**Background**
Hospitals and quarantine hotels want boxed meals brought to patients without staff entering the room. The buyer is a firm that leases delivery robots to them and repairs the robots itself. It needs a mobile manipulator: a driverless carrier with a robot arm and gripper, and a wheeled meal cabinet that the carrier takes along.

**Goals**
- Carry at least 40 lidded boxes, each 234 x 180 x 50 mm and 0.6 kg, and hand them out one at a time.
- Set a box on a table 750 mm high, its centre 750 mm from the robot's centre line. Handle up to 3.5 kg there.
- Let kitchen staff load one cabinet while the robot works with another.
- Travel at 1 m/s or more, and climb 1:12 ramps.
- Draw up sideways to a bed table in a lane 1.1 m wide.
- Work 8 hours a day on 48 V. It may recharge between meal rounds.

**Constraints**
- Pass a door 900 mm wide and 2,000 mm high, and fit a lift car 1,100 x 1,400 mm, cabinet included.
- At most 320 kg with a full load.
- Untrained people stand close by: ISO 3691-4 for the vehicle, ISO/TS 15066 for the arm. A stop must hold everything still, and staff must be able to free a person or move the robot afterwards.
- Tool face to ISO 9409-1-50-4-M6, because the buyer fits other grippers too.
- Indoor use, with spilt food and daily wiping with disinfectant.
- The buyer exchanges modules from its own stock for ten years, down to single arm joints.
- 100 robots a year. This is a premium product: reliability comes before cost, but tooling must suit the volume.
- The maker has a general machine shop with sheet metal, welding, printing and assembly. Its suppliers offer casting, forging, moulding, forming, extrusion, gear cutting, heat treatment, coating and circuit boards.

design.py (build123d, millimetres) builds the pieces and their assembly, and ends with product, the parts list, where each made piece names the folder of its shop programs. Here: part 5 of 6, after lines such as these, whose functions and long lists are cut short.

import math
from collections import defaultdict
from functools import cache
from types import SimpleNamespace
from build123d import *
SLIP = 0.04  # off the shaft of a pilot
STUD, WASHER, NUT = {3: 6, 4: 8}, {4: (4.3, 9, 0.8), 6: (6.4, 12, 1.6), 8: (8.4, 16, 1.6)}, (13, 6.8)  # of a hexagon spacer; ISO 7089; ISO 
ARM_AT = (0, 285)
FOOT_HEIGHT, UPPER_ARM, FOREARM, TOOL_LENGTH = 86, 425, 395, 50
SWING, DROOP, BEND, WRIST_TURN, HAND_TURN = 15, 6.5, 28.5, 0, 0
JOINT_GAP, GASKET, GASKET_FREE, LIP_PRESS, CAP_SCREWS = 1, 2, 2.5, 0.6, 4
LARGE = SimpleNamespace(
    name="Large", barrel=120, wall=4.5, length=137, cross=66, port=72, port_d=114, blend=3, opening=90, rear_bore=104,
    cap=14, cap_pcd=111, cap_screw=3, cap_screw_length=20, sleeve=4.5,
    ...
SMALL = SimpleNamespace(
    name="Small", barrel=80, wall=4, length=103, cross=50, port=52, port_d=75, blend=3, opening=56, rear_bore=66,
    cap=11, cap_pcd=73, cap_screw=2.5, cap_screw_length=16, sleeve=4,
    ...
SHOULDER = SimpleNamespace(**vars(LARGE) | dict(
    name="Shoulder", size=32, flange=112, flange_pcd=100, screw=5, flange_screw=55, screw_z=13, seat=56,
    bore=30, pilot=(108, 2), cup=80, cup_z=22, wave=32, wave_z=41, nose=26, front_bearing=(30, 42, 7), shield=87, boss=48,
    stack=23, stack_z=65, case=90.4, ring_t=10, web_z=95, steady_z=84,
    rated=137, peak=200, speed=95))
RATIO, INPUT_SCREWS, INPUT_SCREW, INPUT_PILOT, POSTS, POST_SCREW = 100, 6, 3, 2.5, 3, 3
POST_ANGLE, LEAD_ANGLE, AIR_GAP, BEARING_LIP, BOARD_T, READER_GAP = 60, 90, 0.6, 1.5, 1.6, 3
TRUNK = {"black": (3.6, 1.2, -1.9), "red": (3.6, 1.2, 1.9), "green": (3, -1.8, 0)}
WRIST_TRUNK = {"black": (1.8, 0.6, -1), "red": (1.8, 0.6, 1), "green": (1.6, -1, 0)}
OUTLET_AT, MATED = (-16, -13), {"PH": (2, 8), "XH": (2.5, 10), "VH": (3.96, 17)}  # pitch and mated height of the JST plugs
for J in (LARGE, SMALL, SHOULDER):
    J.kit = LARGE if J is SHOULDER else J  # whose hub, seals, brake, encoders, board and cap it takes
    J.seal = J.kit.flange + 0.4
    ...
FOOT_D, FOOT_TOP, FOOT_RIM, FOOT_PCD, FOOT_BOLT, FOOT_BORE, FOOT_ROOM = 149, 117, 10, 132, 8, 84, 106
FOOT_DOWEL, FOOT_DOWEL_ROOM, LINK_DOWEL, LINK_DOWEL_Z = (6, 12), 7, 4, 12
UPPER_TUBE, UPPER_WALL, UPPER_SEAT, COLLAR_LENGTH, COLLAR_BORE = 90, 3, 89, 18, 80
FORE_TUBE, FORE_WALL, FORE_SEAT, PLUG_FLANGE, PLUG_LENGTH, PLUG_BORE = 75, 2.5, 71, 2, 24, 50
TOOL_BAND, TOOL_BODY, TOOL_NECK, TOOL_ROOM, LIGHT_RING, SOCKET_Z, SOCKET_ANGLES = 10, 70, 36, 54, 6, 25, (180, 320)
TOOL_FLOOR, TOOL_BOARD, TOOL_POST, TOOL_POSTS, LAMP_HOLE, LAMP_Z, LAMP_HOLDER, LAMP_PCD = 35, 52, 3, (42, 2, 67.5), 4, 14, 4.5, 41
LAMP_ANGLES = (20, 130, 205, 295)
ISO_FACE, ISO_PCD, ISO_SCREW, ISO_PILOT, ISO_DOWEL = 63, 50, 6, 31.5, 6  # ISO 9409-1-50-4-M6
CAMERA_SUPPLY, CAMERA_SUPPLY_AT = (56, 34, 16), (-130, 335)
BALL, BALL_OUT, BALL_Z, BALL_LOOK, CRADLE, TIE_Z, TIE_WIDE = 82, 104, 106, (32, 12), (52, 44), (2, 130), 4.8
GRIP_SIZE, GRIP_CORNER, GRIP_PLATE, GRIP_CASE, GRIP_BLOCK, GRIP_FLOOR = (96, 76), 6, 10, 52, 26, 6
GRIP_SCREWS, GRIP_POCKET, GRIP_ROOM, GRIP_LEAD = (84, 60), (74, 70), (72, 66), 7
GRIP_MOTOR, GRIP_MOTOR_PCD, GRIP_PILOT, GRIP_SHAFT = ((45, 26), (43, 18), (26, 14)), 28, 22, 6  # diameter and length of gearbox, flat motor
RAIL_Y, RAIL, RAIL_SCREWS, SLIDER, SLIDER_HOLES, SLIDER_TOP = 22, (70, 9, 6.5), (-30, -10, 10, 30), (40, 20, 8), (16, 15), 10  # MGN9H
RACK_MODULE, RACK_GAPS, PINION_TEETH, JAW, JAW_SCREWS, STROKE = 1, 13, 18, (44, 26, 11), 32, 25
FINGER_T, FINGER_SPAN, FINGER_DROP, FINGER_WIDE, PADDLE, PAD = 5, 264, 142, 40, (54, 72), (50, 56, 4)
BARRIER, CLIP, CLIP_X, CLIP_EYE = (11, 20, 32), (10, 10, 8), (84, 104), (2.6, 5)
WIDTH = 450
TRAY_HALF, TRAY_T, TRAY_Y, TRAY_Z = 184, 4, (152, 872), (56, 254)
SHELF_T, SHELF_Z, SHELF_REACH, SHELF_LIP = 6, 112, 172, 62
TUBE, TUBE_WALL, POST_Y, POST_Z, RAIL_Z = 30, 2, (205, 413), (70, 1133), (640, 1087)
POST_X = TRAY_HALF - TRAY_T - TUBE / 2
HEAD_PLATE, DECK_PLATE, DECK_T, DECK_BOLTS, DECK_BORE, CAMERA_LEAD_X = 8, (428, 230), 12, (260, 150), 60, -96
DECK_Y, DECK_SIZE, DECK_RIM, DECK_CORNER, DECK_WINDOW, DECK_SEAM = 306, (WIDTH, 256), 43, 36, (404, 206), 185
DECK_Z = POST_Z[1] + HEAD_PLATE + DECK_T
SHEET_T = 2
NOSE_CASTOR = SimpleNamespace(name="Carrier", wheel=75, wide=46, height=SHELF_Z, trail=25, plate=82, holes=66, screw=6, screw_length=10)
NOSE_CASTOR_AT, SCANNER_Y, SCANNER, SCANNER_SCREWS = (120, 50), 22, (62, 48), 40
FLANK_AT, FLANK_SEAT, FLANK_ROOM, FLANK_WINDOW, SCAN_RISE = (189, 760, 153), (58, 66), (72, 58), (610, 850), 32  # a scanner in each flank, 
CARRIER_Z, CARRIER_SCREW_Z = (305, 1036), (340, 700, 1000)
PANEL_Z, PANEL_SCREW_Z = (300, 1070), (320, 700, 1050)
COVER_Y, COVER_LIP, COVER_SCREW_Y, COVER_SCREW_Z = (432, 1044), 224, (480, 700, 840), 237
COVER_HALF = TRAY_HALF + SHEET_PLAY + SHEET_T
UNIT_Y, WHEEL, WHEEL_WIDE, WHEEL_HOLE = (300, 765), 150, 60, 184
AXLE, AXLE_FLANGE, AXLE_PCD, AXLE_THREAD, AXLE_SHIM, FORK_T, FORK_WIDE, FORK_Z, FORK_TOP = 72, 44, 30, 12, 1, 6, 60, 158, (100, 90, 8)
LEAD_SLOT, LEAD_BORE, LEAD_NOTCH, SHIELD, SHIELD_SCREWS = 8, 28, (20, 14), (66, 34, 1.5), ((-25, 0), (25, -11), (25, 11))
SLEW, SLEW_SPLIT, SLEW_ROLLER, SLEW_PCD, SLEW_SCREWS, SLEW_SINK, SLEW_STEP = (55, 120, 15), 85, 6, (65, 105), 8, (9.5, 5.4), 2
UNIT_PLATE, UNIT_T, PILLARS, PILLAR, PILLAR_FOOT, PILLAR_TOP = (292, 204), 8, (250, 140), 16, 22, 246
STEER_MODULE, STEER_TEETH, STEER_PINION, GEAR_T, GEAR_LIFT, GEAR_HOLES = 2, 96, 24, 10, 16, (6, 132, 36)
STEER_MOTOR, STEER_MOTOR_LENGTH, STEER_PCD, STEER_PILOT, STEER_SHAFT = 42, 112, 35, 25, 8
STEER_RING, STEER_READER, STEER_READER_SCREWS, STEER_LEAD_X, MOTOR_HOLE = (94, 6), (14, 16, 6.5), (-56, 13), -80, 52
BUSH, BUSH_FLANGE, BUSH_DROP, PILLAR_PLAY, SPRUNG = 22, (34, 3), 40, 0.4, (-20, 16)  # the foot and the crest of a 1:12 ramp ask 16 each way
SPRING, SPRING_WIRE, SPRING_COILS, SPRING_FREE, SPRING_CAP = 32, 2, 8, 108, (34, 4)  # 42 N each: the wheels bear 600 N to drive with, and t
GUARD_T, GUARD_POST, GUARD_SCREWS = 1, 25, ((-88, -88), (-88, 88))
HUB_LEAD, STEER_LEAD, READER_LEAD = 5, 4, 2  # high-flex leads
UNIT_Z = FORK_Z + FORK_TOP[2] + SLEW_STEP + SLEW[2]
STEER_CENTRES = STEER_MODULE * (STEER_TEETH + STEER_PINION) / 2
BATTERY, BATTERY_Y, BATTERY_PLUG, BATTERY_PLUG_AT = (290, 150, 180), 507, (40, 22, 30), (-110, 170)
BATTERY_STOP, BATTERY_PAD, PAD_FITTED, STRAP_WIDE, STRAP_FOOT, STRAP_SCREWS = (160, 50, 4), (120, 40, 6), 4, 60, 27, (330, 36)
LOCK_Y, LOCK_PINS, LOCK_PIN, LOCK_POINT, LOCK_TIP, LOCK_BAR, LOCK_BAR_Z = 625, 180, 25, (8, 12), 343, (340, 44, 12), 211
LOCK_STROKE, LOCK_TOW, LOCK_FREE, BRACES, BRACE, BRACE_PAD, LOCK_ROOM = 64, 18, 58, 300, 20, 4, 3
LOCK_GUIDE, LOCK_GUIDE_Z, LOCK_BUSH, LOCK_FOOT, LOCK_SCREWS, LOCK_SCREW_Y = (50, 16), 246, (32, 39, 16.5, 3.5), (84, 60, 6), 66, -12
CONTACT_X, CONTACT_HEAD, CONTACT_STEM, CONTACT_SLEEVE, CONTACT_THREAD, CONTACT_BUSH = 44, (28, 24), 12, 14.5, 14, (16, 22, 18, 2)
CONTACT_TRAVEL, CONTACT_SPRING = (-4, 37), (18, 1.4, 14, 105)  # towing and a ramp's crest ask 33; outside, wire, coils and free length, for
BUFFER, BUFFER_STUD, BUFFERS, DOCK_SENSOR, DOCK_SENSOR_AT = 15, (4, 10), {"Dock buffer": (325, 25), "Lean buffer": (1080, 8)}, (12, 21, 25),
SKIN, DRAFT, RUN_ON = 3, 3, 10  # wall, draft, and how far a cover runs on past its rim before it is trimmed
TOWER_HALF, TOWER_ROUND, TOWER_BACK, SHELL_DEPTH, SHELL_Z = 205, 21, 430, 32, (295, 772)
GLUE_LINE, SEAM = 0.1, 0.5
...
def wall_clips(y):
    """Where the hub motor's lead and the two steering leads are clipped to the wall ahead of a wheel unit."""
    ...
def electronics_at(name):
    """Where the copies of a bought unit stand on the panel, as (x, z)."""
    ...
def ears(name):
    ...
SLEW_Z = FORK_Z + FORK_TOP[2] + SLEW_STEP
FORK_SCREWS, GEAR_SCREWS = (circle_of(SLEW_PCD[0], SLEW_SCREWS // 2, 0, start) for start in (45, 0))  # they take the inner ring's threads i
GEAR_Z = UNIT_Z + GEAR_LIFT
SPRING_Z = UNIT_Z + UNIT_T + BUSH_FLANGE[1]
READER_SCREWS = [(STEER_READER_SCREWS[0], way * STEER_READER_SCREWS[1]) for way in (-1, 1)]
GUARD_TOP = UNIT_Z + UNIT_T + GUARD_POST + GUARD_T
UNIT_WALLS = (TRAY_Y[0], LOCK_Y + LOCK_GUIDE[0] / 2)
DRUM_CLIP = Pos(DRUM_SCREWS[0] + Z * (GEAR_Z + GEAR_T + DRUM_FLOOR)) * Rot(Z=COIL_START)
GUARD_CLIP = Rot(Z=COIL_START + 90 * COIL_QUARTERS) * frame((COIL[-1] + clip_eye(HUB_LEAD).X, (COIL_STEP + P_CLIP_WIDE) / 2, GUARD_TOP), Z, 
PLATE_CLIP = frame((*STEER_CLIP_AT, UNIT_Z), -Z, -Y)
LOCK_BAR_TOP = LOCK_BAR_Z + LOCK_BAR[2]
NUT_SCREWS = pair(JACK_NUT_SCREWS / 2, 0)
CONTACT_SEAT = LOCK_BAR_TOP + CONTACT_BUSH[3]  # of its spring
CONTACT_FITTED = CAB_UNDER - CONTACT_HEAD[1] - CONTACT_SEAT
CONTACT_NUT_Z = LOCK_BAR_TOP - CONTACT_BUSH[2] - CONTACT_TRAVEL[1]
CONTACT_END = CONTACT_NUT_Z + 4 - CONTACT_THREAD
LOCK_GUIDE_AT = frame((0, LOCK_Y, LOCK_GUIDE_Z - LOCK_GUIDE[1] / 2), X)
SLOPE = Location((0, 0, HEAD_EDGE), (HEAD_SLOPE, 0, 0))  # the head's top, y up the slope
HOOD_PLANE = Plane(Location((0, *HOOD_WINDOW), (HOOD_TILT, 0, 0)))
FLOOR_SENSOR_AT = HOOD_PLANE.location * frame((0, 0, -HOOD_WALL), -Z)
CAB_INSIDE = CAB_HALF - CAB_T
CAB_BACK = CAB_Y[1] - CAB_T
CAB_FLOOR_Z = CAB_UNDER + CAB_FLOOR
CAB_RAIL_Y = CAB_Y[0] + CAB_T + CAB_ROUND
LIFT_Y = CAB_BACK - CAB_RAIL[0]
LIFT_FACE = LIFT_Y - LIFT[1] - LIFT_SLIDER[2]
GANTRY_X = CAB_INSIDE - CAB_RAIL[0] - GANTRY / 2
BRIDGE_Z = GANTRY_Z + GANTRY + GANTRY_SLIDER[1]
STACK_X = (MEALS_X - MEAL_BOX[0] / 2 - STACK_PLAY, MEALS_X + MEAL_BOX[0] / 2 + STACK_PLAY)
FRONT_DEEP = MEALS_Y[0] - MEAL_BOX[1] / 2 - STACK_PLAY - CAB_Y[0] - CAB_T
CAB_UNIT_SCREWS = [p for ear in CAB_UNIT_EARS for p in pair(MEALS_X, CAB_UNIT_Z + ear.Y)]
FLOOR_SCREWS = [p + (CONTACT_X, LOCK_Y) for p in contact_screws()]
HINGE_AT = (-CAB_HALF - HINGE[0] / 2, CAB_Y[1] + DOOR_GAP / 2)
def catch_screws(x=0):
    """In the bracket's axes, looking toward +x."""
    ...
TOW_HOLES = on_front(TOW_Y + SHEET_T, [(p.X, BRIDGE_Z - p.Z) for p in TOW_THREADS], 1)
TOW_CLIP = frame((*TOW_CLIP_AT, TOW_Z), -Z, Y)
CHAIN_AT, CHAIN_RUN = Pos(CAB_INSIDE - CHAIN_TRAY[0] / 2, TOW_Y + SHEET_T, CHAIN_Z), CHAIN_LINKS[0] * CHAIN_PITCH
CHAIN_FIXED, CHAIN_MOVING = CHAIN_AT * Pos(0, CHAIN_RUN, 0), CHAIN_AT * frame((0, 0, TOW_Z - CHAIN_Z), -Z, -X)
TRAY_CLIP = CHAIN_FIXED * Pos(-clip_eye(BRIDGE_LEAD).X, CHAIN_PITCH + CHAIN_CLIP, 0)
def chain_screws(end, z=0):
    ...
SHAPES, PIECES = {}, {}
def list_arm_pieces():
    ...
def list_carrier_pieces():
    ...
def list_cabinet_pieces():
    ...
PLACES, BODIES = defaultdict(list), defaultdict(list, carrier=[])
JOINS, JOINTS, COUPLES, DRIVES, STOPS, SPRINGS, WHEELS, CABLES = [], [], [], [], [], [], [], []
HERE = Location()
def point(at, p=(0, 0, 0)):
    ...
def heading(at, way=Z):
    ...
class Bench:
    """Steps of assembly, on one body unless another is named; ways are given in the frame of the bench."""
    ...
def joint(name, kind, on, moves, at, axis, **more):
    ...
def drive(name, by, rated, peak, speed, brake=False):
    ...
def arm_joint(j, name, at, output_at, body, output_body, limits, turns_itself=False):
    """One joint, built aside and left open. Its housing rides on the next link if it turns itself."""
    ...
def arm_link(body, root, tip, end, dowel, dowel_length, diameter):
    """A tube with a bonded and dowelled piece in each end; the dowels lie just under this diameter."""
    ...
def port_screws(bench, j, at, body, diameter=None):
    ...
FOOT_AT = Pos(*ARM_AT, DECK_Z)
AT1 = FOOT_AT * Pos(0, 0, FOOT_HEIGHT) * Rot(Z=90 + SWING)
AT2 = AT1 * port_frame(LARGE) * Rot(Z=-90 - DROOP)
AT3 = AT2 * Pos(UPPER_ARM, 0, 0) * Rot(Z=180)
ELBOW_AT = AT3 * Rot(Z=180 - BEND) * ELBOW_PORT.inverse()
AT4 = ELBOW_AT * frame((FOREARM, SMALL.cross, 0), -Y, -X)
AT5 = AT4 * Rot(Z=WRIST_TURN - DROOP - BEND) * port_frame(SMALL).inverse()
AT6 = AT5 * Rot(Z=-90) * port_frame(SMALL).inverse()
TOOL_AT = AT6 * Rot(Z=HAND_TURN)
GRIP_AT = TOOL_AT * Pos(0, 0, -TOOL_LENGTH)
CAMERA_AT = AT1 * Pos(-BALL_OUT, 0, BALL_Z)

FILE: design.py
def build_gripper(main):
    top = Bench("hand", GRIP_AT, "gripper case")
    top.grommets(GRIP_LEAD, GRIP_WALL, [Pos(0, 0, BLOCK_Z) * GRIP_LEAD_AT], top.put("Gripper case", (0, 0, BLOCK_Z)))
    top.put("Gripper plate", HERE, Z, 20)
    top.screws("ISO7380", 4, 16, corners(GRIP_SCREWS))
    main.join(top, -Z, 20)
    main.screws("ISO4762", ISO_SCREW, 12, [GRIP_AT * s for s in under(circle_of(ISO_PCD, 4, 6 - GRIP_PLATE, 45))], "hand", 80)
    bench = Bench("hand", GRIP_AT, "gripper")
    bench.put("Gripper block", (0, 0, BLOCK_Z))
    shaft_at = frame((0, 0, BLOCK_Z), -Z, X)
    mesh = Rot(Z=90 - math.degrees(STROKE / 2 / RACK_Y))  # a tooth stands in each rack's middle gap at half stroke
    motor = bench.aside("motor", at=GRIP_AT * shaft_at)
    by = motor.unit([("Gripper motor",), ("Gripper motor shaft", mesh, "pinion")])
    pinion = motor.put("Gripper pinion", mesh * Pos(0, 0, 9), Z, 25, body="pinion")
    motor.body = "pinion"
    motor.set_screw(3, 3, mesh * frame((key_top(GRIP_SHAFT) + 3, 0, 12.5), X))
    bench.join(motor, Z, 40)
    bench.put("Gripper driver", (0, 0, BLOCK_Z), Z, 60)
    bench.screws("ISO4762", 3, 10, under([p + Z * RAIL_SEAT for p in (*circle_of(GRIP_MOTOR_PCD, 2), *DRIVER_FEET)]))
    bench.screws("ISO7380", 3, 6, [Pos(0, 0, BLOCK_Z) * spot for spot in BLOCK_FRONT])
    jaws = []
    for turn, body in ((0, "right jaw"), (180, "left jaw")):
        side, at = Rot(Z=turn), Rot(Z=turn) * Pos(STROKE / 2, 0, 0)
        _, slider = bench.unit([("Gripper rail", side * Pos(0, RAIL_Y, RAIL_SEAT)), ("Gripper slider", at * Pos(0, RAIL_Y, RAIL_SEAT), body)], -Z, 30)
        for places, push in ((RAIL_SCREWS[:2], 2), (RAIL_SCREWS[2:], -STROKE - 2)):  # the carriage is slid off the screws
            bench.screws("ISO4762", 3, 8, [side * s for s in under([(x, RAIL_Y, RAIL_SEAT - 3) for x in places])], aside={slider: heading(GRIP_AT * side, X) * push})
        jaws.append(bench.put("Gripper jaw", at * Pos(0, 0, JAW_Z), -Z, 20, body=body))
        bench.screws("ISO4762", 3, 10, [at * s for s in under(corners(SLIDER_HOLES, JAW_Z - JAW[2] + 3.5, (0, RAIL_Y)))], body)
        joint(body, "slide", "hand", body, point(GRIP_AT * at, (0, RAIL_Y, JAW_Z)), heading(GRIP_AT * side, -X), range=[0, STROKE])
    main.join(bench, -Z, 70)
    main.screws("ISO4762", 4, 25, [GRIP_AT * s for s in under(corners(GRIP_SCREWS, BLOCK_Z - 17))], "hand", 40)
    for turn, body in ((0, "right jaw"), (180, "left jaw")):
        finger = bench.aside(body, body, GRIP_AT * Rot(Z=turn) * Pos(STROKE / 2, 0, JAW_Z - JAW[2]))
        steel = finger.put("Finger")
        finger.put("Finger pad", frame((FINGER_X, 0, 16 + PAD[1] / 2 - FINGER_DROP), -X), -X, 10, steel, "glue")
        finger.put("Light barrier", frame((FINGER_X + FINGER_T, 0, 22 - FINGER_DROP), X), X, 10, steel, "glue")
        for x in CLIP_X:
            finger.put("Cable clip", (x, 0, 0), Z, 10, steel, "glue")
        main.join(finger, -Z, 20)
        main.screws("ISO7380", 4, 12, [finger.at * s for s in under([(x, y, -FINGER_T) for x, y in pair(JAW_SCREWS / 2, RAIL_Y)])], body)
    joint("pinion", "hinge", "hand", "pinion", point(GRIP_AT, (0, 0, JAW_Z)), heading(GRIP_AT), range=[0, round(math.degrees(STROKE / RACK_Y), 2)])
    COUPLES.extend({"follows": body, "drive": "pinion", "ratio": math.radians(RACK_Y), "between": [jaw, pinion]} for body, jaw in zip(("right jaw", "left jaw"), jaws))
    drive("pinion", by, 1.5, 2, 320, True)  # 75 N on each finger, 100 N at most


def build_arm(main):
    main.inserts("Foot dowel", [FOOT_AT * Pos(p) for p in circle_of(FOOT_PCD, 2, -FOOT_DOWEL[1] / 2)], 12, "Deck plate-1", "press")
    main.put("Arm foot", FOOT_AT, Z, 20)
    main.screws("ISO4762", FOOT_BOLT, 20, [FOOT_AT * Pos(p) for p in circle_of(FOOT_PCD, 4, FOOT_RIM, 45)])
    seat = FOOT_AT * Pos(0, 0, FOOT_HEIGHT)
    main.join(arm_joint(LARGE, "base", AT1, seat, "shoulder", "carrier", [-175 - SWING, 175 - SWING], True), Z, 30)
    port_screws(main, LARGE, seat, "carrier", FOOT_TOP)
    seat = AT1 * port_frame(LARGE)
    main.join(arm_joint(SHOULDER, "shoulder", AT2, seat, "upper arm", "shoulder", [DROOP - 85, DROOP + 265], True), heading(seat), 30)
    port_screws(main, LARGE, seat, "shoulder")
    root, tip = AT2 * port_frame(LARGE), AT3 * port_frame(LARGE)
    main.join(arm_link("upper arm", root, tip, "Upper arm collar", "Upper arm dowel", 12, UPPER_TUBE + 12), heading(root), 30)
    port_screws(main, LARGE, root, "upper arm")
    seat = ELBOW_AT * ELBOW_PORT
    main.join(arm_joint(LARGE, "elbow", AT3, seat, "upper arm", "forearm", [BEND - 160, BEND + 160]), -heading(tip), 30)
    port_screws(main, LARGE, tip, "upper arm")
    main.put("Elbow", ELBOW_AT, -heading(seat), 30, body="forearm")
    port_screws(main, LARGE, seat, "forearm")
    root, tip = ELBOW_AT * ELBOW_END, AT4 * port_frame(SMALL)
    main.join(arm_link("forearm", root, tip, "Forearm plug", "Forearm dowel", 8, FORE_TUBE - 0.2), heading(root), 30)
    port_screws(main, SMALL, root, "forearm")
    for name, at, seat, body, output_body, limits in (("wrist 1", AT4, AT5 * port_frame(SMALL), "forearm", "first wrist", [DROOP + BEND - 265, DROOP + BEND + 85]),
                                                      ("wrist 2", AT5, AT6 * port_frame(SMALL), "first wrist", "second wrist", [-85, 265]),
                                                      ("wrist 3", AT6, TOOL_AT, "second wrist", "hand", [-175 - HAND_TURN, 175 - HAND_TURN])):
        port = at * port_frame(SMALL)
        main.join(arm_joint(SMALL, name, at, seat, body, output_body, limits), -heading(port), 30)
        port_screws(main, SMALL, port, body)
    tool = Bench("hand", TOOL_AT, "tool end")
    flange = tool.put("Tool flange")
    tool.put("Light ring", (0, 0, -TOOL_BAND - LIGHT_RING), -Z, 50, flange, "glue")
    tool.put("Flange dowel", (ISO_PCD / 2, 0, -TOOL_LENGTH - 6), -Z, 12, flange, "press")
    electronics = tool.aside("board")
    board = electronics.put("Tool board", (0, 0, TOOL_BOARD_Z - BOARD_T))
    for p in tool_posts(-TOOL_FLOOR):
        electronics.put("Board spacer", p, -Z, 10, board, "solder")
    for angle in LAMP_ANGLES:
        electronics.put("Ring lamp", Rot(Z=angle) * Pos(LAMP_PCD / 2, 0, TOOL_BOARD_Z), Z, 10, board, "solder")
    tool.join(electronics, Z, 40)
    tool.screws("ISO4762", POST_SCREW, 10, tool_posts(TOOL_BOARD_Z))
    tool.fasten("Tool connector", [frame(polar(TOOL_BODY / 2, a, -SOCKET_Z), polar(1, a)) for a in SOCKET_ANGLES], 12)  # once they are tight, their pigtails are plugged in from the open end
    main.join(tool, -Z, 60)  # the trunk is plugged in on the way, and its slack drawn back up under the open cap of wrist 3
    port_screws(main, SMALL, TOOL_AT, "hand")
    for j, at, body in ((LARGE, AT1, "shoulder"), (LARGE, AT2, "upper arm"), (LARGE, AT3, "upper arm"), (SMALL, AT4, "forearm"), (SMALL, AT5, "first wrist"), (SMALL, AT6, "second wrist")):
        main.put(f"{j.name} gasket", at * Pos(0, 0, j.length + (GASKET - GASKET_FREE) / 2), heading(at), 20, body=body)
        main.fasten(f"{j.name} gasket sleeve", [at * Pos(p) for p in circle_of(j.cap_pcd, CAP_SCREWS, j.length, 45)], 6, body)
        main.put(f"{j.name} cap", at * Pos(0, 0, j.length + GASKET), heading(at), 20, body=body)
        heads = circle_of(j.cap_pcd, CAP_SCREWS, j.length + GASKET + j.cap - j.cap_screw - 1, 45)
        main.screws("ISO4762", j.cap_screw, j.cap_screw_length, [at * Pos(p) for p in heads], body)
    build_gripper(main)
    barrel = BODIES["shoulder"][0]
    main.put("Black cable tie", AT1 * Pos(0, 0, TIE_Z[0]), to=barrel, by="tie", body="shoulder", in_place="tied")
    main.put("White cable tie", AT1 * Pos(0, 0, TIE_Z[1]) * Rot(Z=180), to=barrel, by="tie", body="shoulder", in_place="tied")
    cradle = main.put("Camera cradle", AT1 * Pos(0, 0, BALL_Z - CRADLE[1] / 2), heading(AT1, -X), 30, barrel, "glue", "shoulder")
    look = frame(CAMERA_AT.position, polar(1, BALL_LOOK[0] - 90, math.tan(math.radians(BALL_LOOK[1]))))
    ball, lens = main.unit([("Ball camera", look, "shoulder"), ("Ball camera lens", look, "shoulder")], heading(AT1, -X), 30)
    JOINS.append([lens, ball, "glue"])  # the camera is sold with its lens fitted
    JOINS.append([ball, cradle, "glue"])
    main.put("Camera supply", (*CAMERA_SUPPLY_AT, DECK_Z), Z, 20, "Deck plate-1", "glue")


def castor(bench, c, at, name):
    """A castor under the place at, trailing toward that place's +y."""
    axle = at * frame((0, c.trail, c.wheel / 2 - c.height), X)
    *_, wheel = bench.unit([(f"{c.name} castor plate", at), (f"{c.name} castor fork", at, f"{name} swivel"), (f"{c.name} castor wheel", axle, name)], -Z, 20)
    bench.screws("ISO4762", c.screw, c.screw_length, [at * s for s in under(corners((c.holes,) * 2, -3))])
    joint(f"{name} swivel", "hinge", bench.body, f"{name} swivel", at.position, Z)
    joint(name, "hinge", f"{name} swivel", name, axle.position, X)
    WHEELS.append([name, wheel])

def wheel_unit(main, name, y, *way_out):
    at, sprung, fork, wheel, rotor = Pos(0, y, 0), f"{name} unit", f"{name} fork", f"{name} wheel", f"{name} steering pinion"
    bench = Bench(sprung, at, sprung)
    plate = bench.put("Unit plate", (0, 0, UNIT_Z))
    bushes = [bench.put("Guide bush", p, Z, BUSH_DROP + 20, plate, "press") for p in corners(PILLARS, UNIT_Z)]  # sized with a mandrel once they are in
    bench.unit([("Slewing outer ring", (0, 0, SLEW_Z)), ("Slewing inner ring", (0, 0, SLEW_Z), fork)], -Z, 20)
    bench.screws("ISO4762", 5, 16, under(circle_of(SLEW_PCD[1], SLEW_SCREWS, SLEW_Z + SLEW_SINK[1])))
    motor_at = Pos(STEER_CENTRES, 0, UNIT_Z)
    mesh = motor_at * Rot(Z=180 / STEER_PINION)
    by = bench.unit([("Steering motor", motor_at * Rot(Z=45)), ("Steering motor shaft", mesh, rotor)], -Z, 40)
    bench.screws("ISO4762", 3, 12, [motor_at * Pos(p) for p in circle_of(STEER_PCD, 4, UNIT_T, 45)])
    bench.grommets(8, UNIT_T, [(STEER_LEAD_X, 0, UNIT_Z + UNIT_T)], plate)
    bench.put("Steering encoder reader", (0, 0, UNIT_Z + UNIT_T), Z, 10)
    bench.screws("ISO7380", 3, 8, [(*p, UNIT_Z + UNIT_T + 2) for p in READER_SCREWS])
    bench.lead_clip(STEER_LEAD + READER_LEAD, PLATE_CLIP, 10)
    pinion = bench.put("Steering pinion", mesh * Pos(0, 0, GEAR_LIFT - 11), Z, 40, body=rotor)
    bench.body = rotor
    bench.set_screw(4, 5, mesh * frame((key_top(STEER_SHAFT) + 5, 0, GEAR_LIFT - 6), X))
    bench.body = fork
    legs = bench.aside("fork")
    top = legs.put("Fork top", (0, 0, FORK_Z))
    for side in (-1, 1):
        leg = legs.put("Fork leg", frame((side * AXLE / 2 - (side < 0) * AXLE_SHIM, 0, WHEEL / 2), X * side), -Z, 20, top, "weld")
    bench.put("Fork spacer", (0, 0, SLEW_Z - SLEW_STEP), -Z, 10)
    bench.join(legs, -Z, 20)
    bench.screws("ISO4762", 5, 20, under([p + Z * FORK_Z for p in FORK_SCREWS]))
    bench.put("Lead shield", (0, 0, FORK_Z - SHIELD[2]), -Z, 120)  # once the motor's lead lies in the slot
    bench.screws("ISO7380", 4, 8, under([(*p, FORK_Z - SHIELD[2]) for p in SHIELD_SCREWS]))
    axle = frame((0, 0, WHEEL / 2), X)
    hub_motor = bench.unit([("Hub motor stator", axle), ("Hub motor wheel", axle, wheel)], -Z, 120)
    bench.put("Axle shim", frame((-AXLE / 2, 0, WHEEL / 2), -X), -Z, 100)
    bench.screws("ISO7380", 6, 16, [frame((0, 0, WHEEL / 2), X * side) * Pos(p) for side in (-1, 1) for p in circle_of(AXLE_PCD, 4, AXLE / 2 + FORK_T + (side < 0) * AXLE_SHIM, 45)])
    bench.grommets(10, FORK_T, on_side(1, AXLE / 2 + FORK_T, [(0, WHEEL / 2)]), leg)
    bench.put("Steering encoder ring", (0, 0, GEAR_Z - STEER_RING[1]), Z, 30, bench.put("Gear hub", (0, 0, UNIT_Z), Z, 30), "glue")
    gear = bench.put("Steering gear", (0, 0, GEAR_Z), Z, 40)
    bench.screws("ISO4762", 5, 35, [p + Z * (GEAR_Z + GEAR_T) for p in GEAR_SCREWS])
    bench.body = sprung
    bench.standoffs(4, GUARD_POST, [(*p, UNIT_Z + UNIT_T) for p in GUARD_SCREWS])
    bench.body = "carrier"
    pillars = bench.step([bench.copy("Spring pillar", p) for p in corners(PILLARS, FLOOR_Z)], -Z, 130)
    for p in corners(PILLARS, SPRING_Z):
        SPRINGS.append({"copy": bench.put("Wheel spring", p, Z, 60), "from": [sprung, point(at, p)], "to": ["carrier", point(at, (p.X, p.Y, PILLAR_TOP))]})
    caps = bench.fasten("Spring cap", corners(PILLARS, PILLAR_TOP), 10)
    bench.screws("ISO7380", 8, 16, corners(PILLARS, PILLAR_TOP + SPRING_CAP[1]))
    main.join(bench, path=[(0, 0, 330), *way_out])
    main.screws("ISO4762", 8, 16, under(corners(PILLARS, TRAY_Z[0], (0, y))))  # last, so that the pillars stand where their bushes hold them
    guard, lift_out = main.aside(f"{name} guard", sprung, at), [(0, 0, 130), (-20, 0, 0), *way_out]
    guard.clinch_nuts(4, [GUARD_CLIP * frame((0, 0, -GUARD_T), -Z)], guard.put("Gear guard", (0, 0, UNIT_Z + UNIT_T)))
    guard.lead_clip(HUB_LEAD, GUARD_CLIP, 8)
    main.join(guard, path=lift_out)
    main.screws("ISO7380", 4, 8, [at * Pos(*p, GUARD_TOP) for p in GUARD_SCREWS], sprung, 100)
    main.body = fork
    main.put("Lead drum", at * Pos(0, 0, GEAR_Z + GEAR_T), path=lift_out)
    main.washered_screw(16, at * Rot(Z=180) * DRUM_CLIP)
    main.lead_clip(HUB_LEAD, at * DRUM_CLIP, 16)
    main.body = "carrier"
    joint(f"{name} suspension", "slide", "carrier", sprung, (0, y, UNIT_Z), Z, range=list(SPRUNG))
    STOPS.extend([{"joint": f"{name} suspension", "at": SPRUNG[0], "between": [bushes[0], pillars[0]]}, {"joint": f"{name} suspension", "at": SPRUNG[1], "between": [bushes[0], caps[0]]}])
    joint(f"{name} steering", "hinge", sprung, fork, (0, y, UNIT_Z), Z, range=[-95, 95])
    joint(rotor, "hinge", sprung, rotor, (STEER_CENTRES, y, UNIT_Z), Z)
    COUPLES.append({"follows": rotor, "drive": f"{name} steering", "ratio": -STEER_TEETH / STEER_PINION, "between": [pinion, gear]})
    joint(wheel, "hinge", fork, wheel, (0, y, WHEEL / 2), X)
    WHEELS.append([wheel, hub_motor[1]])
    drive(f"{name} steering", by, 22, 45, 90)
    drive(wheel, hub_motor, 25, 60, 900, True)


REAR_END = Pos(0, sum(TRAY_Y), 0) * Rot(Z=180)  # the tail repeats the nose
PANEL_AT = frame((0, PANEL_Y, 0), -Y)


def battery_faces(way):
    """Places on the tray that look away from two opposite sides of the battery, beyond its pads."""
    reach = abs(way.dot(Vector(BATTERY))) / 2 + PAD_FITTED
    return [frame(Vector(0, BATTERY_Y, FLOOR_Z) + way * side * reach, way * side) for side in (-1, 1)]


def build_chassis(main):
    tray, shelves = main.put("Chassis tray"), []
    for piece, end, way in (("Castor shelf", HERE, -Y), ("Tail shelf", REAR_END, Y)):
        shelves.append(main.put(piece, end, way, 30, tray, "weld"))
    flanks = [(Pos(side * FLANK_AT[0], *FLANK_AT[1:]) * Rot(Z=90 * side), X * side) for side in (-1, 1)]
    for at, way in flanks:
        main.put("Scanner seat", at * Pos(0, 0, -TRAY_T), way, 40, tray, "weld")
    for at in battery_faces(Y):
        main.put("Battery stop", at, Z, 20, tray, "weld")
    posts, nuts = [], []
    for side in (-1, 1):
        ladder = main.aside(f"ladder {side + 2}")
        front = ladder.put("Front post", frame((side * POST_X, POST_Y[0], POST_Z[0]), Z, X * side))
        rails = [ladder.put("Side rail", frame((side * POST_X, POST_Y[0] + TUBE / 2, z), Y, X * side), Y, 20, front, "weld") for z in RAIL_Z]
        rear = ladder.put("Rear post", (side * POST_X, POST_Y[1], POST_Z[0]), Y, 20, rails, "weld")
        main.join(ladder, Z, 220)
        JOINS.extend([post, tray, "weld"] for post in (front, rear))
        posts += [front, rear]
        nuts += [(on_side(side, FRAME_HALF, [*[(POST_Y[0], z) for z in CARRIER_SCREW_Z], GUSSET_SCREWS[0], SIDE_SCREWS[0]]), front),
                 (on_side(side, FRAME_HALF, SIDE_SCREWS[2:]), rails[0]), (on_side(side, FRAME_HALF, SIDE_SCREWS[1:2]), rails[1]),
                 (on_side(-side, TUBE / 2 - POST_X, [(POST_Y[1], z) for z in PANEL_SCREW_Z]), rear), (on_front(POST_Y[1] + TUBE / 2, [(side * POST_X, z) for z in BACK_NUT_Z], 1), rear)]
    main.put("Frame head", (0, DECK_Y, POST_Z[1]), Z, 20, posts, "weld")
    main.put("Console ledge", HERE, -Y, 20, posts[::2], "weld")
    for spots, tube in nuts:
        main.rivet_nuts(4, spots, tube)
    main.clinch_nuts(6, under(tray_nuts(TRAY_Z[0])), tray)
    for end, name, shelf in zip((HERE, REAR_END), ("front", "rear"), shelves):
        main.grommets(16, SHELF_T, [end * s for s in shelf_leads(name == "rear")], shelf)
        for x, y in shelf_castors(name == "rear"):
            castor(main, NOSE_CASTOR, Pos(point(end, (x, y, SHELF_Z))) * Rot(Z=180), f"{name} {'left' if point(end, (x, 0, 0)).X < 0 else 'right'} castor")
        main.put("Scanner", end * Pos(0, SCANNER_Y, SHELF_TOP), Z, 20)
        main.screws("ISO4762", 4, 12, [end * s for s in under([(x, y, SHELF_Z) for x, y in pair(SCANNER_SCREWS / 2, SCANNER_Y)])])
    for at, way in flanks:
        main.put("Scanner", at, way, 40)
        main.screws("ISO4762", 4, 10, [at * s for s in under([(x, y, -TRAY_T) for x, y in pair(SCANNER_SCREWS / 2, 0)])])


def build_ends(main):
    nose = main.aside("nose")
    bracket = nose.put("Nose bracket")
    nose.clinch_nuts(4, on_front(TRAY_Y[0] - SHELF_T - SHEET_T, pair(BRACKET_SCREWS[0] / 2, BRACKET_SCREWS[1])), bracket)
    nose.grommets(12, SHEET_T, on_front(NOSE_Y[1], pair(*NOSE_SONAR)), bracket)
    nose.put("Status lamp", frame((*LAMP_AT, SLOT_Z[1]), -Z), -Z, 25, bracket, "glue")
    band = nose.put("Light band", frame((0, NOSE_Y[1] + SHEET_T, LIGHT_Z), Y), Y, 20, bracket, "glue")
    nose.put("Light strip", frame((0, NOSE_Y[1] + SHEET_T + LIGHT[2], LIGHT_Z + 8), Y), Y, 20, band, "glue")
    shell, depth = nose.aside("shell", at=frame((0, NOSE_Y[1], 0), -Y)), NOSE_Y[1] - NOSE_Y[0] - SKIN
    skin = shell.put("Nose")
    for x, z in pair(*NOSE_SONAR):
        shell.put("Sonar", (x, z, depth), -Z, 70, skin, "glue")
    for x, z in pair(NOSE_STUDS[0] / 2, NOSE_STUDS[1]):
        shell.put("Nose bonding collar", (x, z, 0), -Z, 60, skin, "glue")
    nose.join(shell, -Y, 20)
    nose.screws("ISO7380", 4, 10, on_front(NOSE_Y[1] + SHEET_T, pair(NOSE_STUDS[0] / 2, NOSE_STUDS[1]), 1))
    main.join(nose, -Y, 220)
    main.screws("ISO7380", 4, 12, on_front(TRAY_Y[0], pair(BRACKET_SCREWS[0] / 2, BRACKET_SCREWS[1]), 1))
    for end, piece in ((HERE, "Bumper"), (REAR_END, "Tail cover")):
        cover = main.aside(piece.lower(), at=end * frame((0, LIP_Y, 0), -Y))
        skin = cover.put(piece)
        for x, z in pair(STUD_AT[0] / 2, STUD_AT[1]):
            cover.put("Bumper bonding collar", (x, z, 0), -Z, 40, skin, "glue")
        cover.put("Contact strip", (0, STRIP_Z, BUMPER_DEPTH), Z, 20, skin, "glue")
        if end != HERE:
            face = BUMPER_DEPTH + GLUE_LINE
            for at in pair(*CHARGE_AT):
                cover.put("Charging contact", (*at, face), Z, 20, skin, "glue")
            for piece, under_shoulder in (("Charging lug", 0), ("Washer M8", LUG[1]), ("Nut M8", LUG[1] + WASHER[8][2])):
                cover.fasten(piece, [frame((x, z, face - CHARGE_SHOULDER[1] - under_shoulder), -Z, Y * math.copysign(1, x)) for x, z in pair(*CHARGE_AT)], 40)
            cover.put("Charging socket", (0, CHARGE_AT[1], face), Z, 30, skin, "glue")  # bedded in sealant
            cover.panel_nut(CORNER_SOCKET[0], frame((0, CHARGE_AT[1], BUMPER_DEPTH - SKIN), -Z), 40)
        main.join(cover, heading(cover.at), 30)
        main.screws("ISO7380", 4, 12, [end * s for s in on_front(LIP_Y + SHELF_T, pair(STUD_AT[0] / 2, STUD_AT[1]), 1)])


def build_base(main):
    by = main.unit([("Lock actuator", (0, LOCK_Y, FLOOR_Z)), ("Lock actuator nut", (0, LOCK_Y, LOCK_BAR_Z), "lock")], Z, 220)
    main.screws("ISO4762", 6, 16, [(x, y, FLOOR_Z + LOCK_FOOT[2]) for x, y in pair(LOCK_SCREWS / 2, LOCK_Y + LOCK_SCREW_Y)])
    wheel_unit(main, "front", UNIT_Y[0], (0, -420, 0))
    wheel_unit(main, "rear", UNIT_Y[1])
    for k, at in enumerate(battery_faces(Y), 1):
        main.put("Battery pad", at * frame((0, BATTERY_STOP[1] / 2, 0), -Z), -heading(at), 10, f"Battery stop-{k}", "glue")
    main.put("Battery", (0, BATTERY_Y, FLOOR_Z), Z, 220)
    strap = main.aside("battery strap")
    hoop, top = strap.put("Battery strap", (0, BATTERY_Y, FLOOR_Z)), FLOOR_Z + BATTERY[2] + PAD_FITTED
    for at in [*under([(x, y, top) for x, y in pair(BATTERY[0] / 4, BATTERY_Y)]), *[at * frame((0, BATTERY[2] / 2, 0), -Z, Y) for at in battery_faces(X)]]:
        strap.put("Battery pad", at, heading(at), 10, hoop, "glue")
    main.join(strap, Z, 220)
    main.screws("ISO7380", 6, 12, corners(STRAP_SCREWS, FLOOR_Z + SHEET_T, (0, BATTERY_Y)))
    bar = main.aside("lock bar", "lock", Pos(0, LOCK_Y, LOCK_BAR_Z))
    level = lambda z: Vector(CONTACT_X, 0, z - LOCK_BAR_Z)
    bush = bar.put("Contact bush", level(LOCK_BAR_TOP), Z, 25, bar.put("Lock bar"), "press")
    bar.fasten("Lock pin", [(x, y, LOCK_BAR[2]) for x, y in pair(LOCK_PINS / 2, 0)], 20)
    for x, y in pair(BRACES / 2, 0):
        bar.put("Brace pad", frame((x, y, CAB_UNDER - BRACE_PAD - LOCK_BAR_Z), -Z), Z, 10, bar.put("Brace post", (x, y, LOCK_BAR[2]), Z, 20), "glue")
    spring = bar.put("Contact spring", level(CONTACT_SEAT), Z, 20)
    head = bar.put("Dock contact block", level(CONTACT_END), Z, 120, body="contact")
    bar.body = "contact"
    nuts = [bar.panel_nut(CONTACT_STEM, frame(level(CONTACT_NUT_Z - drop), -Z), 12)[0] for drop in (0, 3)]  # locked against each other
    bar.body = "lock"
    guide = main.aside("lock guide", at=Pos(0, LOCK_Y, LOCK_GUIDE_Z))
    beam = guide.put("Lock guide", guide.at.inverse() * LOCK_GUIDE_AT)
    for p in pair(LOCK_PINS / 2, 0):
        guide.put("Lock bush", p, Z, 25, beam, "press")
    bar.join(guide, Z, 130)
    bar.screws("ISO4762", 8, 25, under([(x, y, 0) for span in (LOCK_PINS, BRACES) for x, y in pair(span / 2, 0)]))  # last, so that the pins stand where their bushes hold them
    main.join(bar, Z, 110)
    main.screws("ISO4762", 5, 20, [(x, LOCK_Y, LOCK_BAR_TOP) for x, _ in NUT_SCREWS], "lock", 50)
    main.screws("ISO7380", 6, 16, [s for side in (-1, 1) for s in on_side(side, TRAY_HALF, GUIDE_SCREWS)])
    joint("lock", "slide", "carrier", "lock", (0, LOCK_Y, LOCK_BAR_Z), Z, range=[-LOCK_FREE, 0])
    drive("lock", by, 750, 900, 10, True)  # it stops at 500 N, half the cabinet's weight, with stroke to spare
    seat = point(bar.at, level(CONTACT_SEAT))
    joint("contact", "slide", "lock", "contact", seat, Z, range=list(CONTACT_TRAVEL), after={"lock": -LOCK_FREE})
    STOPS.extend({"joint": "contact", "at": at, "between": [name, bush]} for at, name in zip(CONTACT_TRAVEL, (head, nuts[0])))
    SPRINGS.append({"copy": spring, "from": ["lock", seat], "to": ["contact", seat + Z * CONTACT_FITTED]})
    for y, way in zip(UNIT_WALLS, (-Y, Y)):
        for d, at in zip((HUB_LEAD, STEER_LEAD + READER_LEAD), wall_clips(y)):
            main.lead_clip(d, at, 10, [Z * 130, way * 420])
    main.put("Deck cover", HERE, Z, 100)
    main.screws("ISO7380", 4, 8, [s for side in (-1, 1) for s in on_side(side, COVER_HALF, [(y, COVER_SCREW_Z) for y in COVER_SCREW_Y])])


def build_tower(main):
    panel = main.aside("electronics", at=PANEL_AT)
    sheet = panel.put("Electronics panel", frame(z=Y, x=X))
    panel.clinch_nuts(4, under([(x, z + dz, -SHEET_T) for name in ELECTRONICS for x, z in electronics_at(name) for _, dz in ears(name)]), sheet)
    panel.clinch_nuts(3, under(corners(POWER_HOLES, -SHEET_T, POWER_BOARD_AT)), sheet)
    panel.grommets(12, SHEET_T, [DOCK_SENSOR_AT], sheet)
    for name in ELECTRONICS:
        for x, z in electronics_at(name):
            panel.put(name, (x, z), Z, 20)
            panel.screws("ISO7380", 4, 8, [(x, z + dz, 2) for _, dz in ears(name)])
    panel.standoffs(3, POWER_POST, corners(POWER_HOLES, 0, POWER_BOARD_AT))
    panel.put("Power board", (*POWER_BOARD_AT, POWER_POST), Z, 20)
    panel.screws("ISO4762", 3, 6, corners(POWER_HOLES, POWER_POST + BOARD_T, POWER_BOARD_AT))
    panel.put("Air baffle", PANEL_AT.inverse() * Pos(0, PANEL_Y + SHEET_T, BAFFLE_Z), -Z, 40, sheet, "glue")
    main.join(panel, Y, 140)
    main.screws("ISO7380", 4, 12, [s for side in (-1, 1) for s in on_side(side, SHEET_T - PANEL_HALF, [(POST_Y[1], z) for z in PANEL_SCREW_Z])])
    back = main.aside("back")
    back.clinch_nuts(4, [s for side in (-1, 1) for s in on_side(side, SHEET_T - TOWER_HALF, GUSSET_SCREWS[1:])], back.put("Back cover"))
    back.put("Fan", frame((0, TOWER_BACK - SHEET_T, VENT_Z[1]), -Y), -Y, 20)
    back.screws("ISO7380", 4, 10, on_front(TOWER_BACK, [(p.X, p.Y) for p in corners((FAN_SCREWS,) * 2, 0, (0, VENT_Z[1]))], 1))
    back.put("Dock sensor", *on_front(TOWER_BACK, [DOCK_SENSOR_AT], 1), Y, 30)
    back.panel_nut(DOCK_SENSOR[0], *on_front(TOWER_BACK - SHEET_T, [DOCK_SENSOR_AT]), 30)
    main.join(back, Y, 90)
    main.screws("ISO7380", 4, 12, on_front(TOWER_BACK, [p for z in BACK_SCREW_Z for p in pair(POST_X, z)], 1))
    for name, (z, _) in BUFFERS.items():  # the lower pair stops the cabinet over the pins; the upper keeps it off the deck's rim at the foot of a ramp
        main.fasten(name, on_front(TOWER_BACK, pair(POST_X, z), 1), 12)
    face = main.aside("face")
    carrier = face.put("Front carrier")
    lower = face.aside("shell", at=frame((0, SHELL_DEPTH, 0), -Y))
    skin, inside = lower.put("Front shell"), SHELL_DEPTH - SKIN
    for x, z in pair(*HOOD_AT):
        hood = lower.put("Sensor hood", (x, z, inside), -Z, 40, skin, "glue")
        lower.put("Floor sensor", Pos(x, z, inside) * FLOOR_SENSOR_AT, -HOOD_PLANE.z_dir, 8, hood, "glue")
    lower.put("Sonar", Pos(0, SONAR_Z, inside) * Rot(Z=90), -Z, 40, skin, "glue")
    face.join(lower, -Y, 60)
    upper = face.aside("head")
    head = upper.put("Head")
    for piece, z in (("Eye display", EYE_Z), ("Depth camera", DEPTH_CAMERA_Z)):  # these, the touchscreen and the reader sit on acrylic foam tape
        upper.put(piece, frame((0, SKIN, z), -Y), Y, 150, head, "glue")
    scoop = upper.put("Camera scoop", HERE, -Y, 50, head, "glue")
    upper.put("Scoop camera", frame(SCOOP_CAMERA_AT, -Y), Y, 20, scoop, "glue")
    top = upper.aside("console", at=SLOPE)
    console = top.put("Console")
    for piece, at in (("Touchscreen", (0, TOUCH_AT)), ("Card reader", READER_AT)):
        top.put(piece, (*at, -SKIN), -Z, 20, console, "glue")
    top.put("Stop button collar", (*STOP_AT, SLIP), Z, 10)  # collar and buttons stand on thin sealing washers, left out
    for piece, at in [("Stop button", STOP_AT)] + [("Brake release button" if at in RELEASES_AT else "Push button", at) for at in BUTTONS_AT]:
        top.put(piece, (*at, SLIP), Z, 50)
        top.panel_nut(22 if at == STOP_AT else BUTTON, frame((*at, -SKIN), -Z), 50)
    upper.join(top, Y, 30)
    JOINS.append([console, head, "glue"])
    face.join(upper, -Y, 220)
    JOINS.extend([shell, carrier, "glue"] for shell in (skin, head))
    main.join(face, -Y, 260)
    main.screws("ISO7380", 4, 12, [s for side in (-1, 1) for s in on_side(side, FRAME_HALF + SHEET_T, [(POST_Y[0], z) for z in CARRIER_SCREW_Z])])
    deck = main.put("Deck plate", (0, DECK_Y, DECK_Z), Z, 20)
    main.screws("ISO10642", 8, 20, corners(DECK_BOLTS, DECK_Z, (0, DECK_Y)))
    main.grommets(12, DECK_T, [(ARM_AT[0] + CAMERA_LEAD_X, ARM_AT[1], DECK_Z)], deck)
    for piece in ("Deck rim", "Deck rim strip"):
        for turn in (0, 180):
            main.put(piece, Pos(0, DECK_Y, DECK_Z + SKIN - DECK_RIM) * Rot(Z=turn), Z, 60, deck, "glue")


def build_sides(main):
    flat = lambda x: frame((x, 0, 0), X)  # a side view laid at x
    for side, hand in ((1, "Right"), (-1, "Left")):
        out, inside = X * side, WIDTH / 2 - SKIN
        main.standoffs(4, int(inside - TRAY_HALF), on_side(side, TRAY_HALF, SKIRT_SCREWS))
        skirt = main.put(f"{hand} skirt", frame(out * SKIRT_X, out), out, 50)
        main.screws("ISO7380", 4, 10, on_side(side, WIDTH / 2, SKIRT_SCREWS))
        main.put("Ring trim", flat(side * WIDTH / 2 - (side < 0) * SHEET_T), out, 10, skirt, "glue")
        main.put(f"{hand} nose wing", HERE, to=skirt, by="glue", path=[Z * 3, out * 40])
        main.standoffs(4, int(TOWER_HALF - FRAME_HALF), on_side(side, FRAME_HALF, GUSSET_SCREWS[:1]))
        gusset = main.aside(f"{hand.lower()} gusset")
        plate = gusset.put("Gusset", flat(side * TOWER_HALF - (side < 0) * SKIN))
        gusset.put("Main switch", on_side(side, TOWER_HALF + SKIN, [SWITCH_AT])[0], out, 35, plate, "snap")
        main.join(gusset, out, 40)
        main.screws("ISO7380", 4, 10, on_side(side, TOWER_HALF + SKIN, GUSSET_SCREWS))
        main.standoffs(4, int(SIDE_X + SIDE_DEPTH - SKIN - FRAME_HALF), on_side(side, FRAME_HALF, SIDE_SCREWS))
        panel = main.aside(f"{hand.lower()} side", at=frame(out * SIDE_X, out))
        skin = panel.put(f"{hand} side panel")
        panel.put(f"{hand} side rib", (0, 0, SIDE_DEPTH), Z, 10, skin, "glue")
        panel.put("Speaker", (side * GRILLE_AT[0], GRILLE_AT[1], SIDE_DEPTH - GRILLE_DISH[2] - SKIN - 5), -Z, 20, skin, "glue")
        main.join(panel, out, 30)
        main.screws("ISO7380", 4, 10, on_side(side, SIDE_X + SIDE_DEPTH, SIDE_SCREWS))


def chain_seat(cab, piece, body, end, clip):
    """A sheet with the nuts for one end of the drag chain, and for the clip beside it."""
    bench, behind = cab.aside(piece.lower(), body), frame((0, 0, -SHEET_T), -Z)
    sheet = bench.put(piece)
    bench.clinch_nuts(3, [spot * behind for spot in chain_screws(end)], sheet)
    bench.clinch_nuts(4, [clip * behind], sheet)
    return bench


def fix_chain_end(bench, body, end, way_out):
    bench.screws("ISO7380", 3, 8, chain_screws(end, (CHAIN[1] - CHAIN_ROOM[1]) / 2), body, 2 * CHAIN[1], way_out)

def build_cabinet():
    cab = Bench("cabinet", HERE, "cabinet")
    floor = cab.put("Cabinet floor", (0, 0, CAB_UNDER))
    for x, y in pair(LOCK_PINS / 2, LOCK_Y):
        cab.put("Pin socket", (x, y, CAB_FLOOR_Z), Z, 20, floor, "weld")
    feet = [(x, y) for at in LEG_Y for x, y in pair(LEG_X, at)]
    for x, y in feet:
        leg = cab.put("Cabinet leg", (x, y, CAB_CASTOR.height + LEG_PLATE), -Z, 20, floor, "weld")
        plate = cab.put("Leg plate", (x, y, CAB_CASTOR.height), -Z, 20, leg, "weld")
        for way in (X, Y, -X, -Y):
            root = Vector(x, y, CAB_CASTOR.height + LEG_PLATE) + way * TUBE / 2 - way.cross(Z) * LEG_GUSSET[2] / 2
            cab.put("Leg gusset", frame(root, way.cross(Z), way), way, 40, [leg, plate], "weld")
    posts = [cab.put("Lift post", frame((x, y, CAB_FLOOR_Z), Z, -Y), Z, 20, floor, "weld") for x, y in pair(LIFT_X, CAB_BACK - CAB_RAIL[0] / 2)]
    divider = cab.put("Divider", HERE, Z, 20, floor, "weld")
    rail = cab.put("Back rail", frame((-CAB_INSIDE, CAB_BACK - CAB_RAIL[0] / 2, DIVIDER_Z[1] + CAB_RAIL[0] / 2), X), Z, 20, [*posts, divider], "weld")
    shell = cab.put("Cabinet shell", HERE, -Y, 520, [floor, rail], "weld")
    back = cab.put("Cabinet back", (0, CAB_BACK, 0), Y, 20, [shell, floor, *posts], "weld")
    rails = [cab.put("Top rail", frame((side * (CAB_INSIDE - CAB_RAIL[0] / 2), CAB_RAIL_Y, CAB_Z[1] - CAB_RAIL[1] / 2), Y, X * -side), Z, 60, shell, "weld") for side in (-1, 1)]
    for piece, at in zip(("Left corner box", "Corner box"), on_front(CAB_Y[0], pair(*CORNER_BOX_AT))):
        cab.put(piece, at, -Y, 20, shell, "weld")
    for side in (-1, 1):
        cab.put("Drip hood", (side * MEALS_X, CAB_BACK, DRIP_HOOD_Z), -Y, 30, back, "weld")
        cab.put("Front stack guide", Pos(side * MEALS_X, CAB_Y[0] + CAB_T + FRONT_DEEP, STACK_Z[0]) * Rot(Z=180), Y, 30, shell, "weld")
        for y in INNER_GUIDE_Y:
            cab.put("Inner stack guide", Pos(side * STACK_X[0], y, STACK_Z[0]) * Rot(Z=90 * side), X * side, 30, divider, "weld")
        cab.put("Outer stack guide", Pos(side * STACK_X[1], sum(OUTER_GUIDE_Y) / 2, STACK_Z[0]) * Rot(Z=-90 * side), X * -side, 90, shell, "weld")
    cab.join(chain_seat(cab, "Chain tray", "cabinet", CHAIN_FIXED, TRAY_CLIP), -X, 40)
    JOINS.append(["Chain tray-1", shell, "weld"])
    striker = cab.put("Dock striker", (0, CAB_Y[0] - STRIKER[2], DOCK_SENSOR_AT[1]), -Y, 20, shell, "weld")
    catch_at = Pos(CATCH_AT[0], CAB_Y[1], CATCH_AT[2])
    bracket = cab.put("Catch bracket", catch_at, Y, 20, back, "weld")
    door = cab.aside("door", "door")
    leaf = door.put("Door", frame((0, CAB_Y[1] + DOOR_GAP, sum(DOOR_Z) / 2), Y))
    strike = door.put("Door strike", (CAB_HALF - DOOR_T, CAB_Y[1] + CATCH_AT[1], CATCH_AT[2]), -Y, 40, leaf, "weld")
    for z in HINGE_Z:
        cab.put("Hinge pin half", (*HINGE_AT, z), -X, 10, shell, "weld")
        door.put("Hinge socket half", (*HINGE_AT, z), -X, 10, leaf, "weld")
    for x, y in pair(MEALS_X, CAB_Y[1] + DOOR_GAP + DOOR_DEPTH - DOOR_T):
        door.put("Door fin", (x, y, STACK_Z[0]), -Y, 110, leaf, "weld")
    door.put("Door pull", on_front(CAB_Y[1] + DOOR_GAP + DOOR_DEPTH, [(PULL_X, sum(DOOR_Z) / 2)], 1)[0], Y, 40, leaf, "snap")
    for side, top_rail in zip((-1, 1), rails):
        cab.rivet_nuts(5, on_side(-side, CAB_RAIL[0] - CAB_INSIDE, [(y, CAB_Z[1] - CAB_RAIL[1] / 2) for y in GANTRY_SCREW_Y]), top_rail)
    cab.clinch_nuts(3, [catch_at * spot * frame((0, 0, -SHEET_T), -Z) for spot in catch_screws()], bracket)
    cab.grommets(20, SHEET_T, on_side(1, SHEET_T / 2, [CAB_LOOM]), divider)
    cab.inserts("Drain plug", under([(x, y, CAB_UNDER) for x, y in pair(LEG_X, DRAIN_Y)]), 15, floor, "snap")
    cab.grommets(8, CAB_T, on_front(CAB_Y[1], [CATCH_LEAD], 1), back)
    for (x, y), name in zip(feet, ("front left", "front right", "rear left", "rear right")):
        castor(cab, CAB_CASTOR, Pos(x, y, CAB_CASTOR.height), f"cabinet {name} castor")
        cab.fasten("Nut M8", corners((CAB_CASTOR.holes,) * 2, CAB_CASTOR.height + LEG_PLATE, (x, y)), 35, then=[X * math.copysign(140, x)])
    for x, y in pair(WIDTH / 2 + 3 + DOCK_GUIDE[0] / 2, DOCK_GUIDE_Y):
        cab.put("Dock guide", (x, y, CAB_UNDER), -Z, 20)
        seats = under([(x, y + dy, CAB_UNDER - DOCK_GRIP) for dy in (-DOCK_SCREW, DOCK_SCREW)])
        cab.fasten("Washer M6", seats, DOCK_GUIDE[2])
        cab.screws("ISO4762", 6, 30, [seat * Pos(0, 0, WASHER[6][2]) for seat in seats])
    box = on_front(CAB_Y[0] - CORNER_BOX[2], [CORNER_BOX_AT])[0]
    to_hole = heading(box, Vector(CORNER_SOCKET[1:]) - TERMINALS_AT)
    cab.put("Terminal block", box * frame((*TERMINALS_AT, -CORNER_T), -Z), path=[Y * 4, to_hole, Y * 120, X * -120, Z * 1300])
    cab.screws("ISO7380", 3, 6, [box * Pos(p) for p in corners(TERMINAL_SCREWS, 0, TERMINALS_AT)])
    for piece, at in zip(("Corner plug", "Corner socket"), on_front(CAB_Y[0] - CORNER_BOX[2], pair(*CORNER_BOX_AT))):
        cab.put(piece, at * Pos(CORNER_SOCKET[1:]), -Y, 30)
        cab.panel_nut(CORNER_SOCKET[0], at * frame((*CORNER_SOCKET[1:], -CORNER_T), -Z), 160, [X * math.copysign(120, -at.position.X), Z * 1300])
    for piece, at in zip(CAB_UNITS, on_front(CAB_BACK, pair(MEALS_X, CAB_UNIT_Z))):  # behind the stacks, under the hoods and off the floor
        cab.put(piece, at, path=[Y * -90, Z * 1300])
    cab.screws("ISO7380", 4, 8, on_front(CAB_Y[1], CAB_UNIT_SCREWS, 1))
    for piece, z in (("Contact gasket", (GASKET - GASKET_FREE) / 2), ("Dock contact plate", 0)):
        cab.put(piece, (CONTACT_X, LOCK_Y, CAB_FLOOR_Z + z), path=[Z * 70, X * 100, Z * 1300])
    cab.screws("ISO10642", 4, 16, under([p + Z * CAB_UNDER for p in FLOOR_SCREWS]))
    for at in on_front(CAB_Y[0] + CAB_T, pair(MEALS_X, WINDOW_Z), 1):  # they see a stack's top pass the sill
        cab.put("Stack sensor", at, Y, 30, shell, "glue")
    cab.put("Divider sensor", *on_front(DIVIDER_Y[0], [DIVIDER_SENSOR_AT]), -Y, 30, divider, "glue")
    for side, name in ((-1, "left lift"), (1, "right lift")):
        at, middle = frame((side * LIFT_X, LIFT_Y - LIFT[1], sum(LIFT_Z) / 2), -Y, Z), PLATFORM_Z - PLATFORM_BACK / 2 - 10
        lift = cab.aside(name)
        by = lift.unit([("Lift module", at), ("Lift carriage", at * Pos(middle - sum(LIFT_Z) / 2, 0, 0), name)])
        platform = lift.put("Platform" if side > 0 else "Left platform", (side * MEALS_X, LIFT_FACE, PLATFORM_Z), -Y, 20, body=name)
        lift.screws("ISO7380", 5, 16, on_front(LIFT_FACE - PLATFORM[2], [(p.X, p.Y) for p in corners(LIFT_HOLES, 0, (side * LIFT_X, middle))]), name)
        cab.join(lift, Z, 1200)
        cab.screws("ISO4762", 5, 12, on_front(LIFT_Y + TUBE_WALL, [(side * LIFT_X, z) for z in LIFT_SCREW_Z], 1), travel=45)
        for y in MEALS_Y:
            below = platform
            for k in range(MEALS_HIGH):
                below = cab.put("Meal box", (side * MEALS_X, y, PLATFORM_Z + k * MEAL_BOX[2]), Z, 800, below, "rests", name)
        joint(name, "slide", "cabinet", name, (side * LIFT_X, LIFT_FACE, middle), Z, range=list(LIFT_RANGE), after={"bridge": BRIDGE_TRAVEL, "base": 75})  # pusher and shoulder stand clear
        drive(name, by, 400, 800, 50, True)
    way_out = [X * -80, Y * 50, Z * 220]
    cab.step([cab.copy("Drag chain", CHAIN_AT), cab.copy("Drag chain end", CHAIN_MOVING, "bridge")], path=[Z * 5, *way_out])
    fix_chain_end(cab, "cabinet", CHAIN_FIXED, way_out)
    cab.lead_clip(BRIDGE_LEAD, TRAY_CLIP, 8, way_out)
    for side, name in ((-1, "Gantry drive"), (1, "Gantry guide")):
        at = frame((side * GANTRY_X, sum(GANTRY_Y) / 2, GANTRY_Z + GANTRY), Z, Y)
        parts = cab.unit([(f"{name} module", at), (f"{name} carriage", at * Pos(BRIDGE_Y - sum(GANTRY_Y) / 2, 0, 0), "bridge")], Z, 120)
        cab.screws("ISO4762", 5, 45, on_side(-side, GANTRY / 2 - GANTRY_X, [(y, CAB_Z[1] - CAB_RAIL[1] / 2) for y in GANTRY_SCREW_Y]))
        if side < 0:
            drive("bridge", parts, 80, 120, 200)
    bridge = cab.aside("bridge", "bridge", frame((0, BRIDGE_Y, BRIDGE_Z), -Z, X))
    by = bridge.unit([("Bridge module",), ("Bridge carriage", (PUSHER_X, 0, 0), "pusher")])
    bridge.put("Pusher", frame((PUSHER_X, 0, GANTRY_SLIDER[1]), -Z, X), Z, 20, body="pusher")
    bridge.screws("ISO10642", 4, 10, [(PUSHER_X + x, y, GANTRY_SLIDER[1] + PUSHER_T) for x, y in pair(GANTRY_HOLES / 2, 0)], "pusher")
    cab.join(bridge, Z, 180)
    cab.screws("ISO4762", 4, 25, corners((2 * GANTRY_X, GANTRY_HOLES), BRIDGE_Z + BRIDGE[2] - 12, (0, BRIDGE_Y)), "bridge")
    tow = chain_seat(cab, "Chain bracket", "bridge", CHAIN_MOVING, TOW_CLIP)
    tow.lead_clip(BRIDGE_LEAD, TOW_CLIP, 8)
    cab.join(tow, path=[Y * 50, X * -80, Z * 130])
    cab.screws("ISO7380", 4, 10, TOW_HOLES, "bridge", locked=True)
    fix_chain_end(cab, "bridge", CHAIN_MOVING, way_out)
    joint("bridge", "slide", "cabinet", "bridge", (-GANTRY_X, BRIDGE_Y, BRIDGE_Z), Y, range=[0, BRIDGE_TRAVEL])
    joint("pusher", "slide", "bridge", "pusher", (PUSHER_X, BRIDGE_Y, BRIDGE_Z), X, range=[-PUSHER_REACH - PUSHER_X, PUSHER_REACH - PUSHER_X])
    drive("pusher", by, 60, 90, 200)
    for side, top_rail in zip((-1, 1), rails):
        cab.put("Top cap", frame((side * (CAB_HALF - CAB_CAP[0] / 2), sum(CAB_Y) / 2, CAB_Z[1]), Z, X * side), Z, 40, top_rail, "glue")
    catch = cab.put("Door catch", catch_at * frame((0, CATCH_AT[1] - CATCH[1] / 2, 0), X, -Z), X, 20)
    cab.screws("ISO4762", 3, 8, [catch_at * spot for spot in catch_screws(CATCH_EAR)])
    cab.join(door, Z, 30)
    joint("door", "hinge", "cabinet", "door", (*HINGE_AT, HINGE_Z[0]), Z, range=[0, DOOR_OPEN], lifts_off=True, holds_by=[catch, strike])
    STOPS.append({"joint": "door", "at": 0, "between": [strike, catch]})
    # the cabinet rolls on its own castors with the carrier between its guides, and comes right off
    joint("dock", "slide", "carrier", "cabinet", (0, LOCK_Y, CAB_Z[0]), Y, range=[0, 300], comes_out=True, after={"lock": -LOCK_FREE})
    STOPS.append({"joint": "dock", "at": 0, "between": [striker, "Dock buffer-1"]})
    return cab


def build():
    list_arm_pieces()
    list_carrier_pieces()
    list_cabinet_pieces()
    main = Bench("carrier")
    for stage in (build_chassis, build_ends, build_base, build_tower, build_sides, build_arm):
        stage(main)
    main.join(build_cabinet(), path=[(0, 0, LOCK_TIP - CAB_UNDER + 0.5), (0, 700, 0)])
    return main.steps


def arm_pose(*angles):
    return dict(zip(("base", "shoulder", "elbow", "wrist 1", "wrist 2", "wrist 3"), (*angles, *[0] * 6)))


def copies(piece):
    return [at * SHAPES[piece] for at in PLACES[piece]]


def cable(d, colour, *legs, radius=0):
    """Straight runs through (body, place, points), with round corners of three diameters or more; a leg may end with a radius of its own."""
    stops = [(body, point(at, p)) for body, at, points, *_ in legs for p in points]
    radii = [max(radius, 3.05 * d, *own) for _, _, points, *own in legs for _ in points]
    ways = [(b - a).normalized() for (_, a), (_, b) in zip(stops, stops[1:])]
    through = [[*stops[0], ways[0]]]
    for (body, p), bend, a, b in zip(stops[1:], radii[1:], ways, ways[1:]):
        run = bend * math.tan(math.radians(a.get_angle(b)) / 2)
        through += [[body, p - a * run, a], [body, p + b * run, b]] if run > 0.5 else [[body, p, a]]
    through.append([*stops[-1], ways[-1]])
    CABLES.append({"d": d, "finish": f"{colour} rubber", "through": [b for a, b in zip([None] + through, through) if not a or (b[1] - a[1]).length > 1.5]})


def wire(d, colour, *points, body="carrier"):
    cable(d, colour, (body, HERE, points))


def terminal(name, dx=0, dz=0, copy=0):
    """A point on the front of a unit on the tower's panel."""
    if name == "Power board":
        return Vector(POWER_BOARD_AT[0] + dx, PANEL_Y - POWER_POST - BOARD_T, POWER_BOARD_AT[1] + dz)
    x, z = electronics_at(name)[copy]
    return Vector(x + dx, PANEL_Y - ELECTRONICS[name][2], z + dz)


def ahead(p, y):
    """From a terminal straight forward to the loom's plane at y."""
    return [p, Vector(p.X, y, p.Z)]


def link(d, colour, start, end, y):
    wire(d, colour, *ahead(start, y), *ahead(end, y)[::-1])


def from_plug(j, colour, column, outlet=False):
    """A core's first run from its plug, in the column toward the shaft (-1) or the port (1)."""
    d, row = (TRUNK if j.kit is LARGE and not outlet else WRIST_TRUNK)[colour][0], colour == "red"
    if colour == "green":
        pin, way = Vector(*j.bus_socket, MATED["PH"][1]) + Y * column * MATED["PH"][0], Z
    elif outlet:
        pin, way = Vector(*OUTLET_AT, MATED["VH"][1]) + Y * (row - 0.5) * MATED["VH"][0], Z
    else:
        pin, way = Vector(*j.plug_at, j.pins[1]) + Vector(column / 2, 0, row) * j.pins[0], -Y
    return [Z * (j.board_z + BOARD_T) + pin + way * run for run in (0, 3.2 * d)]
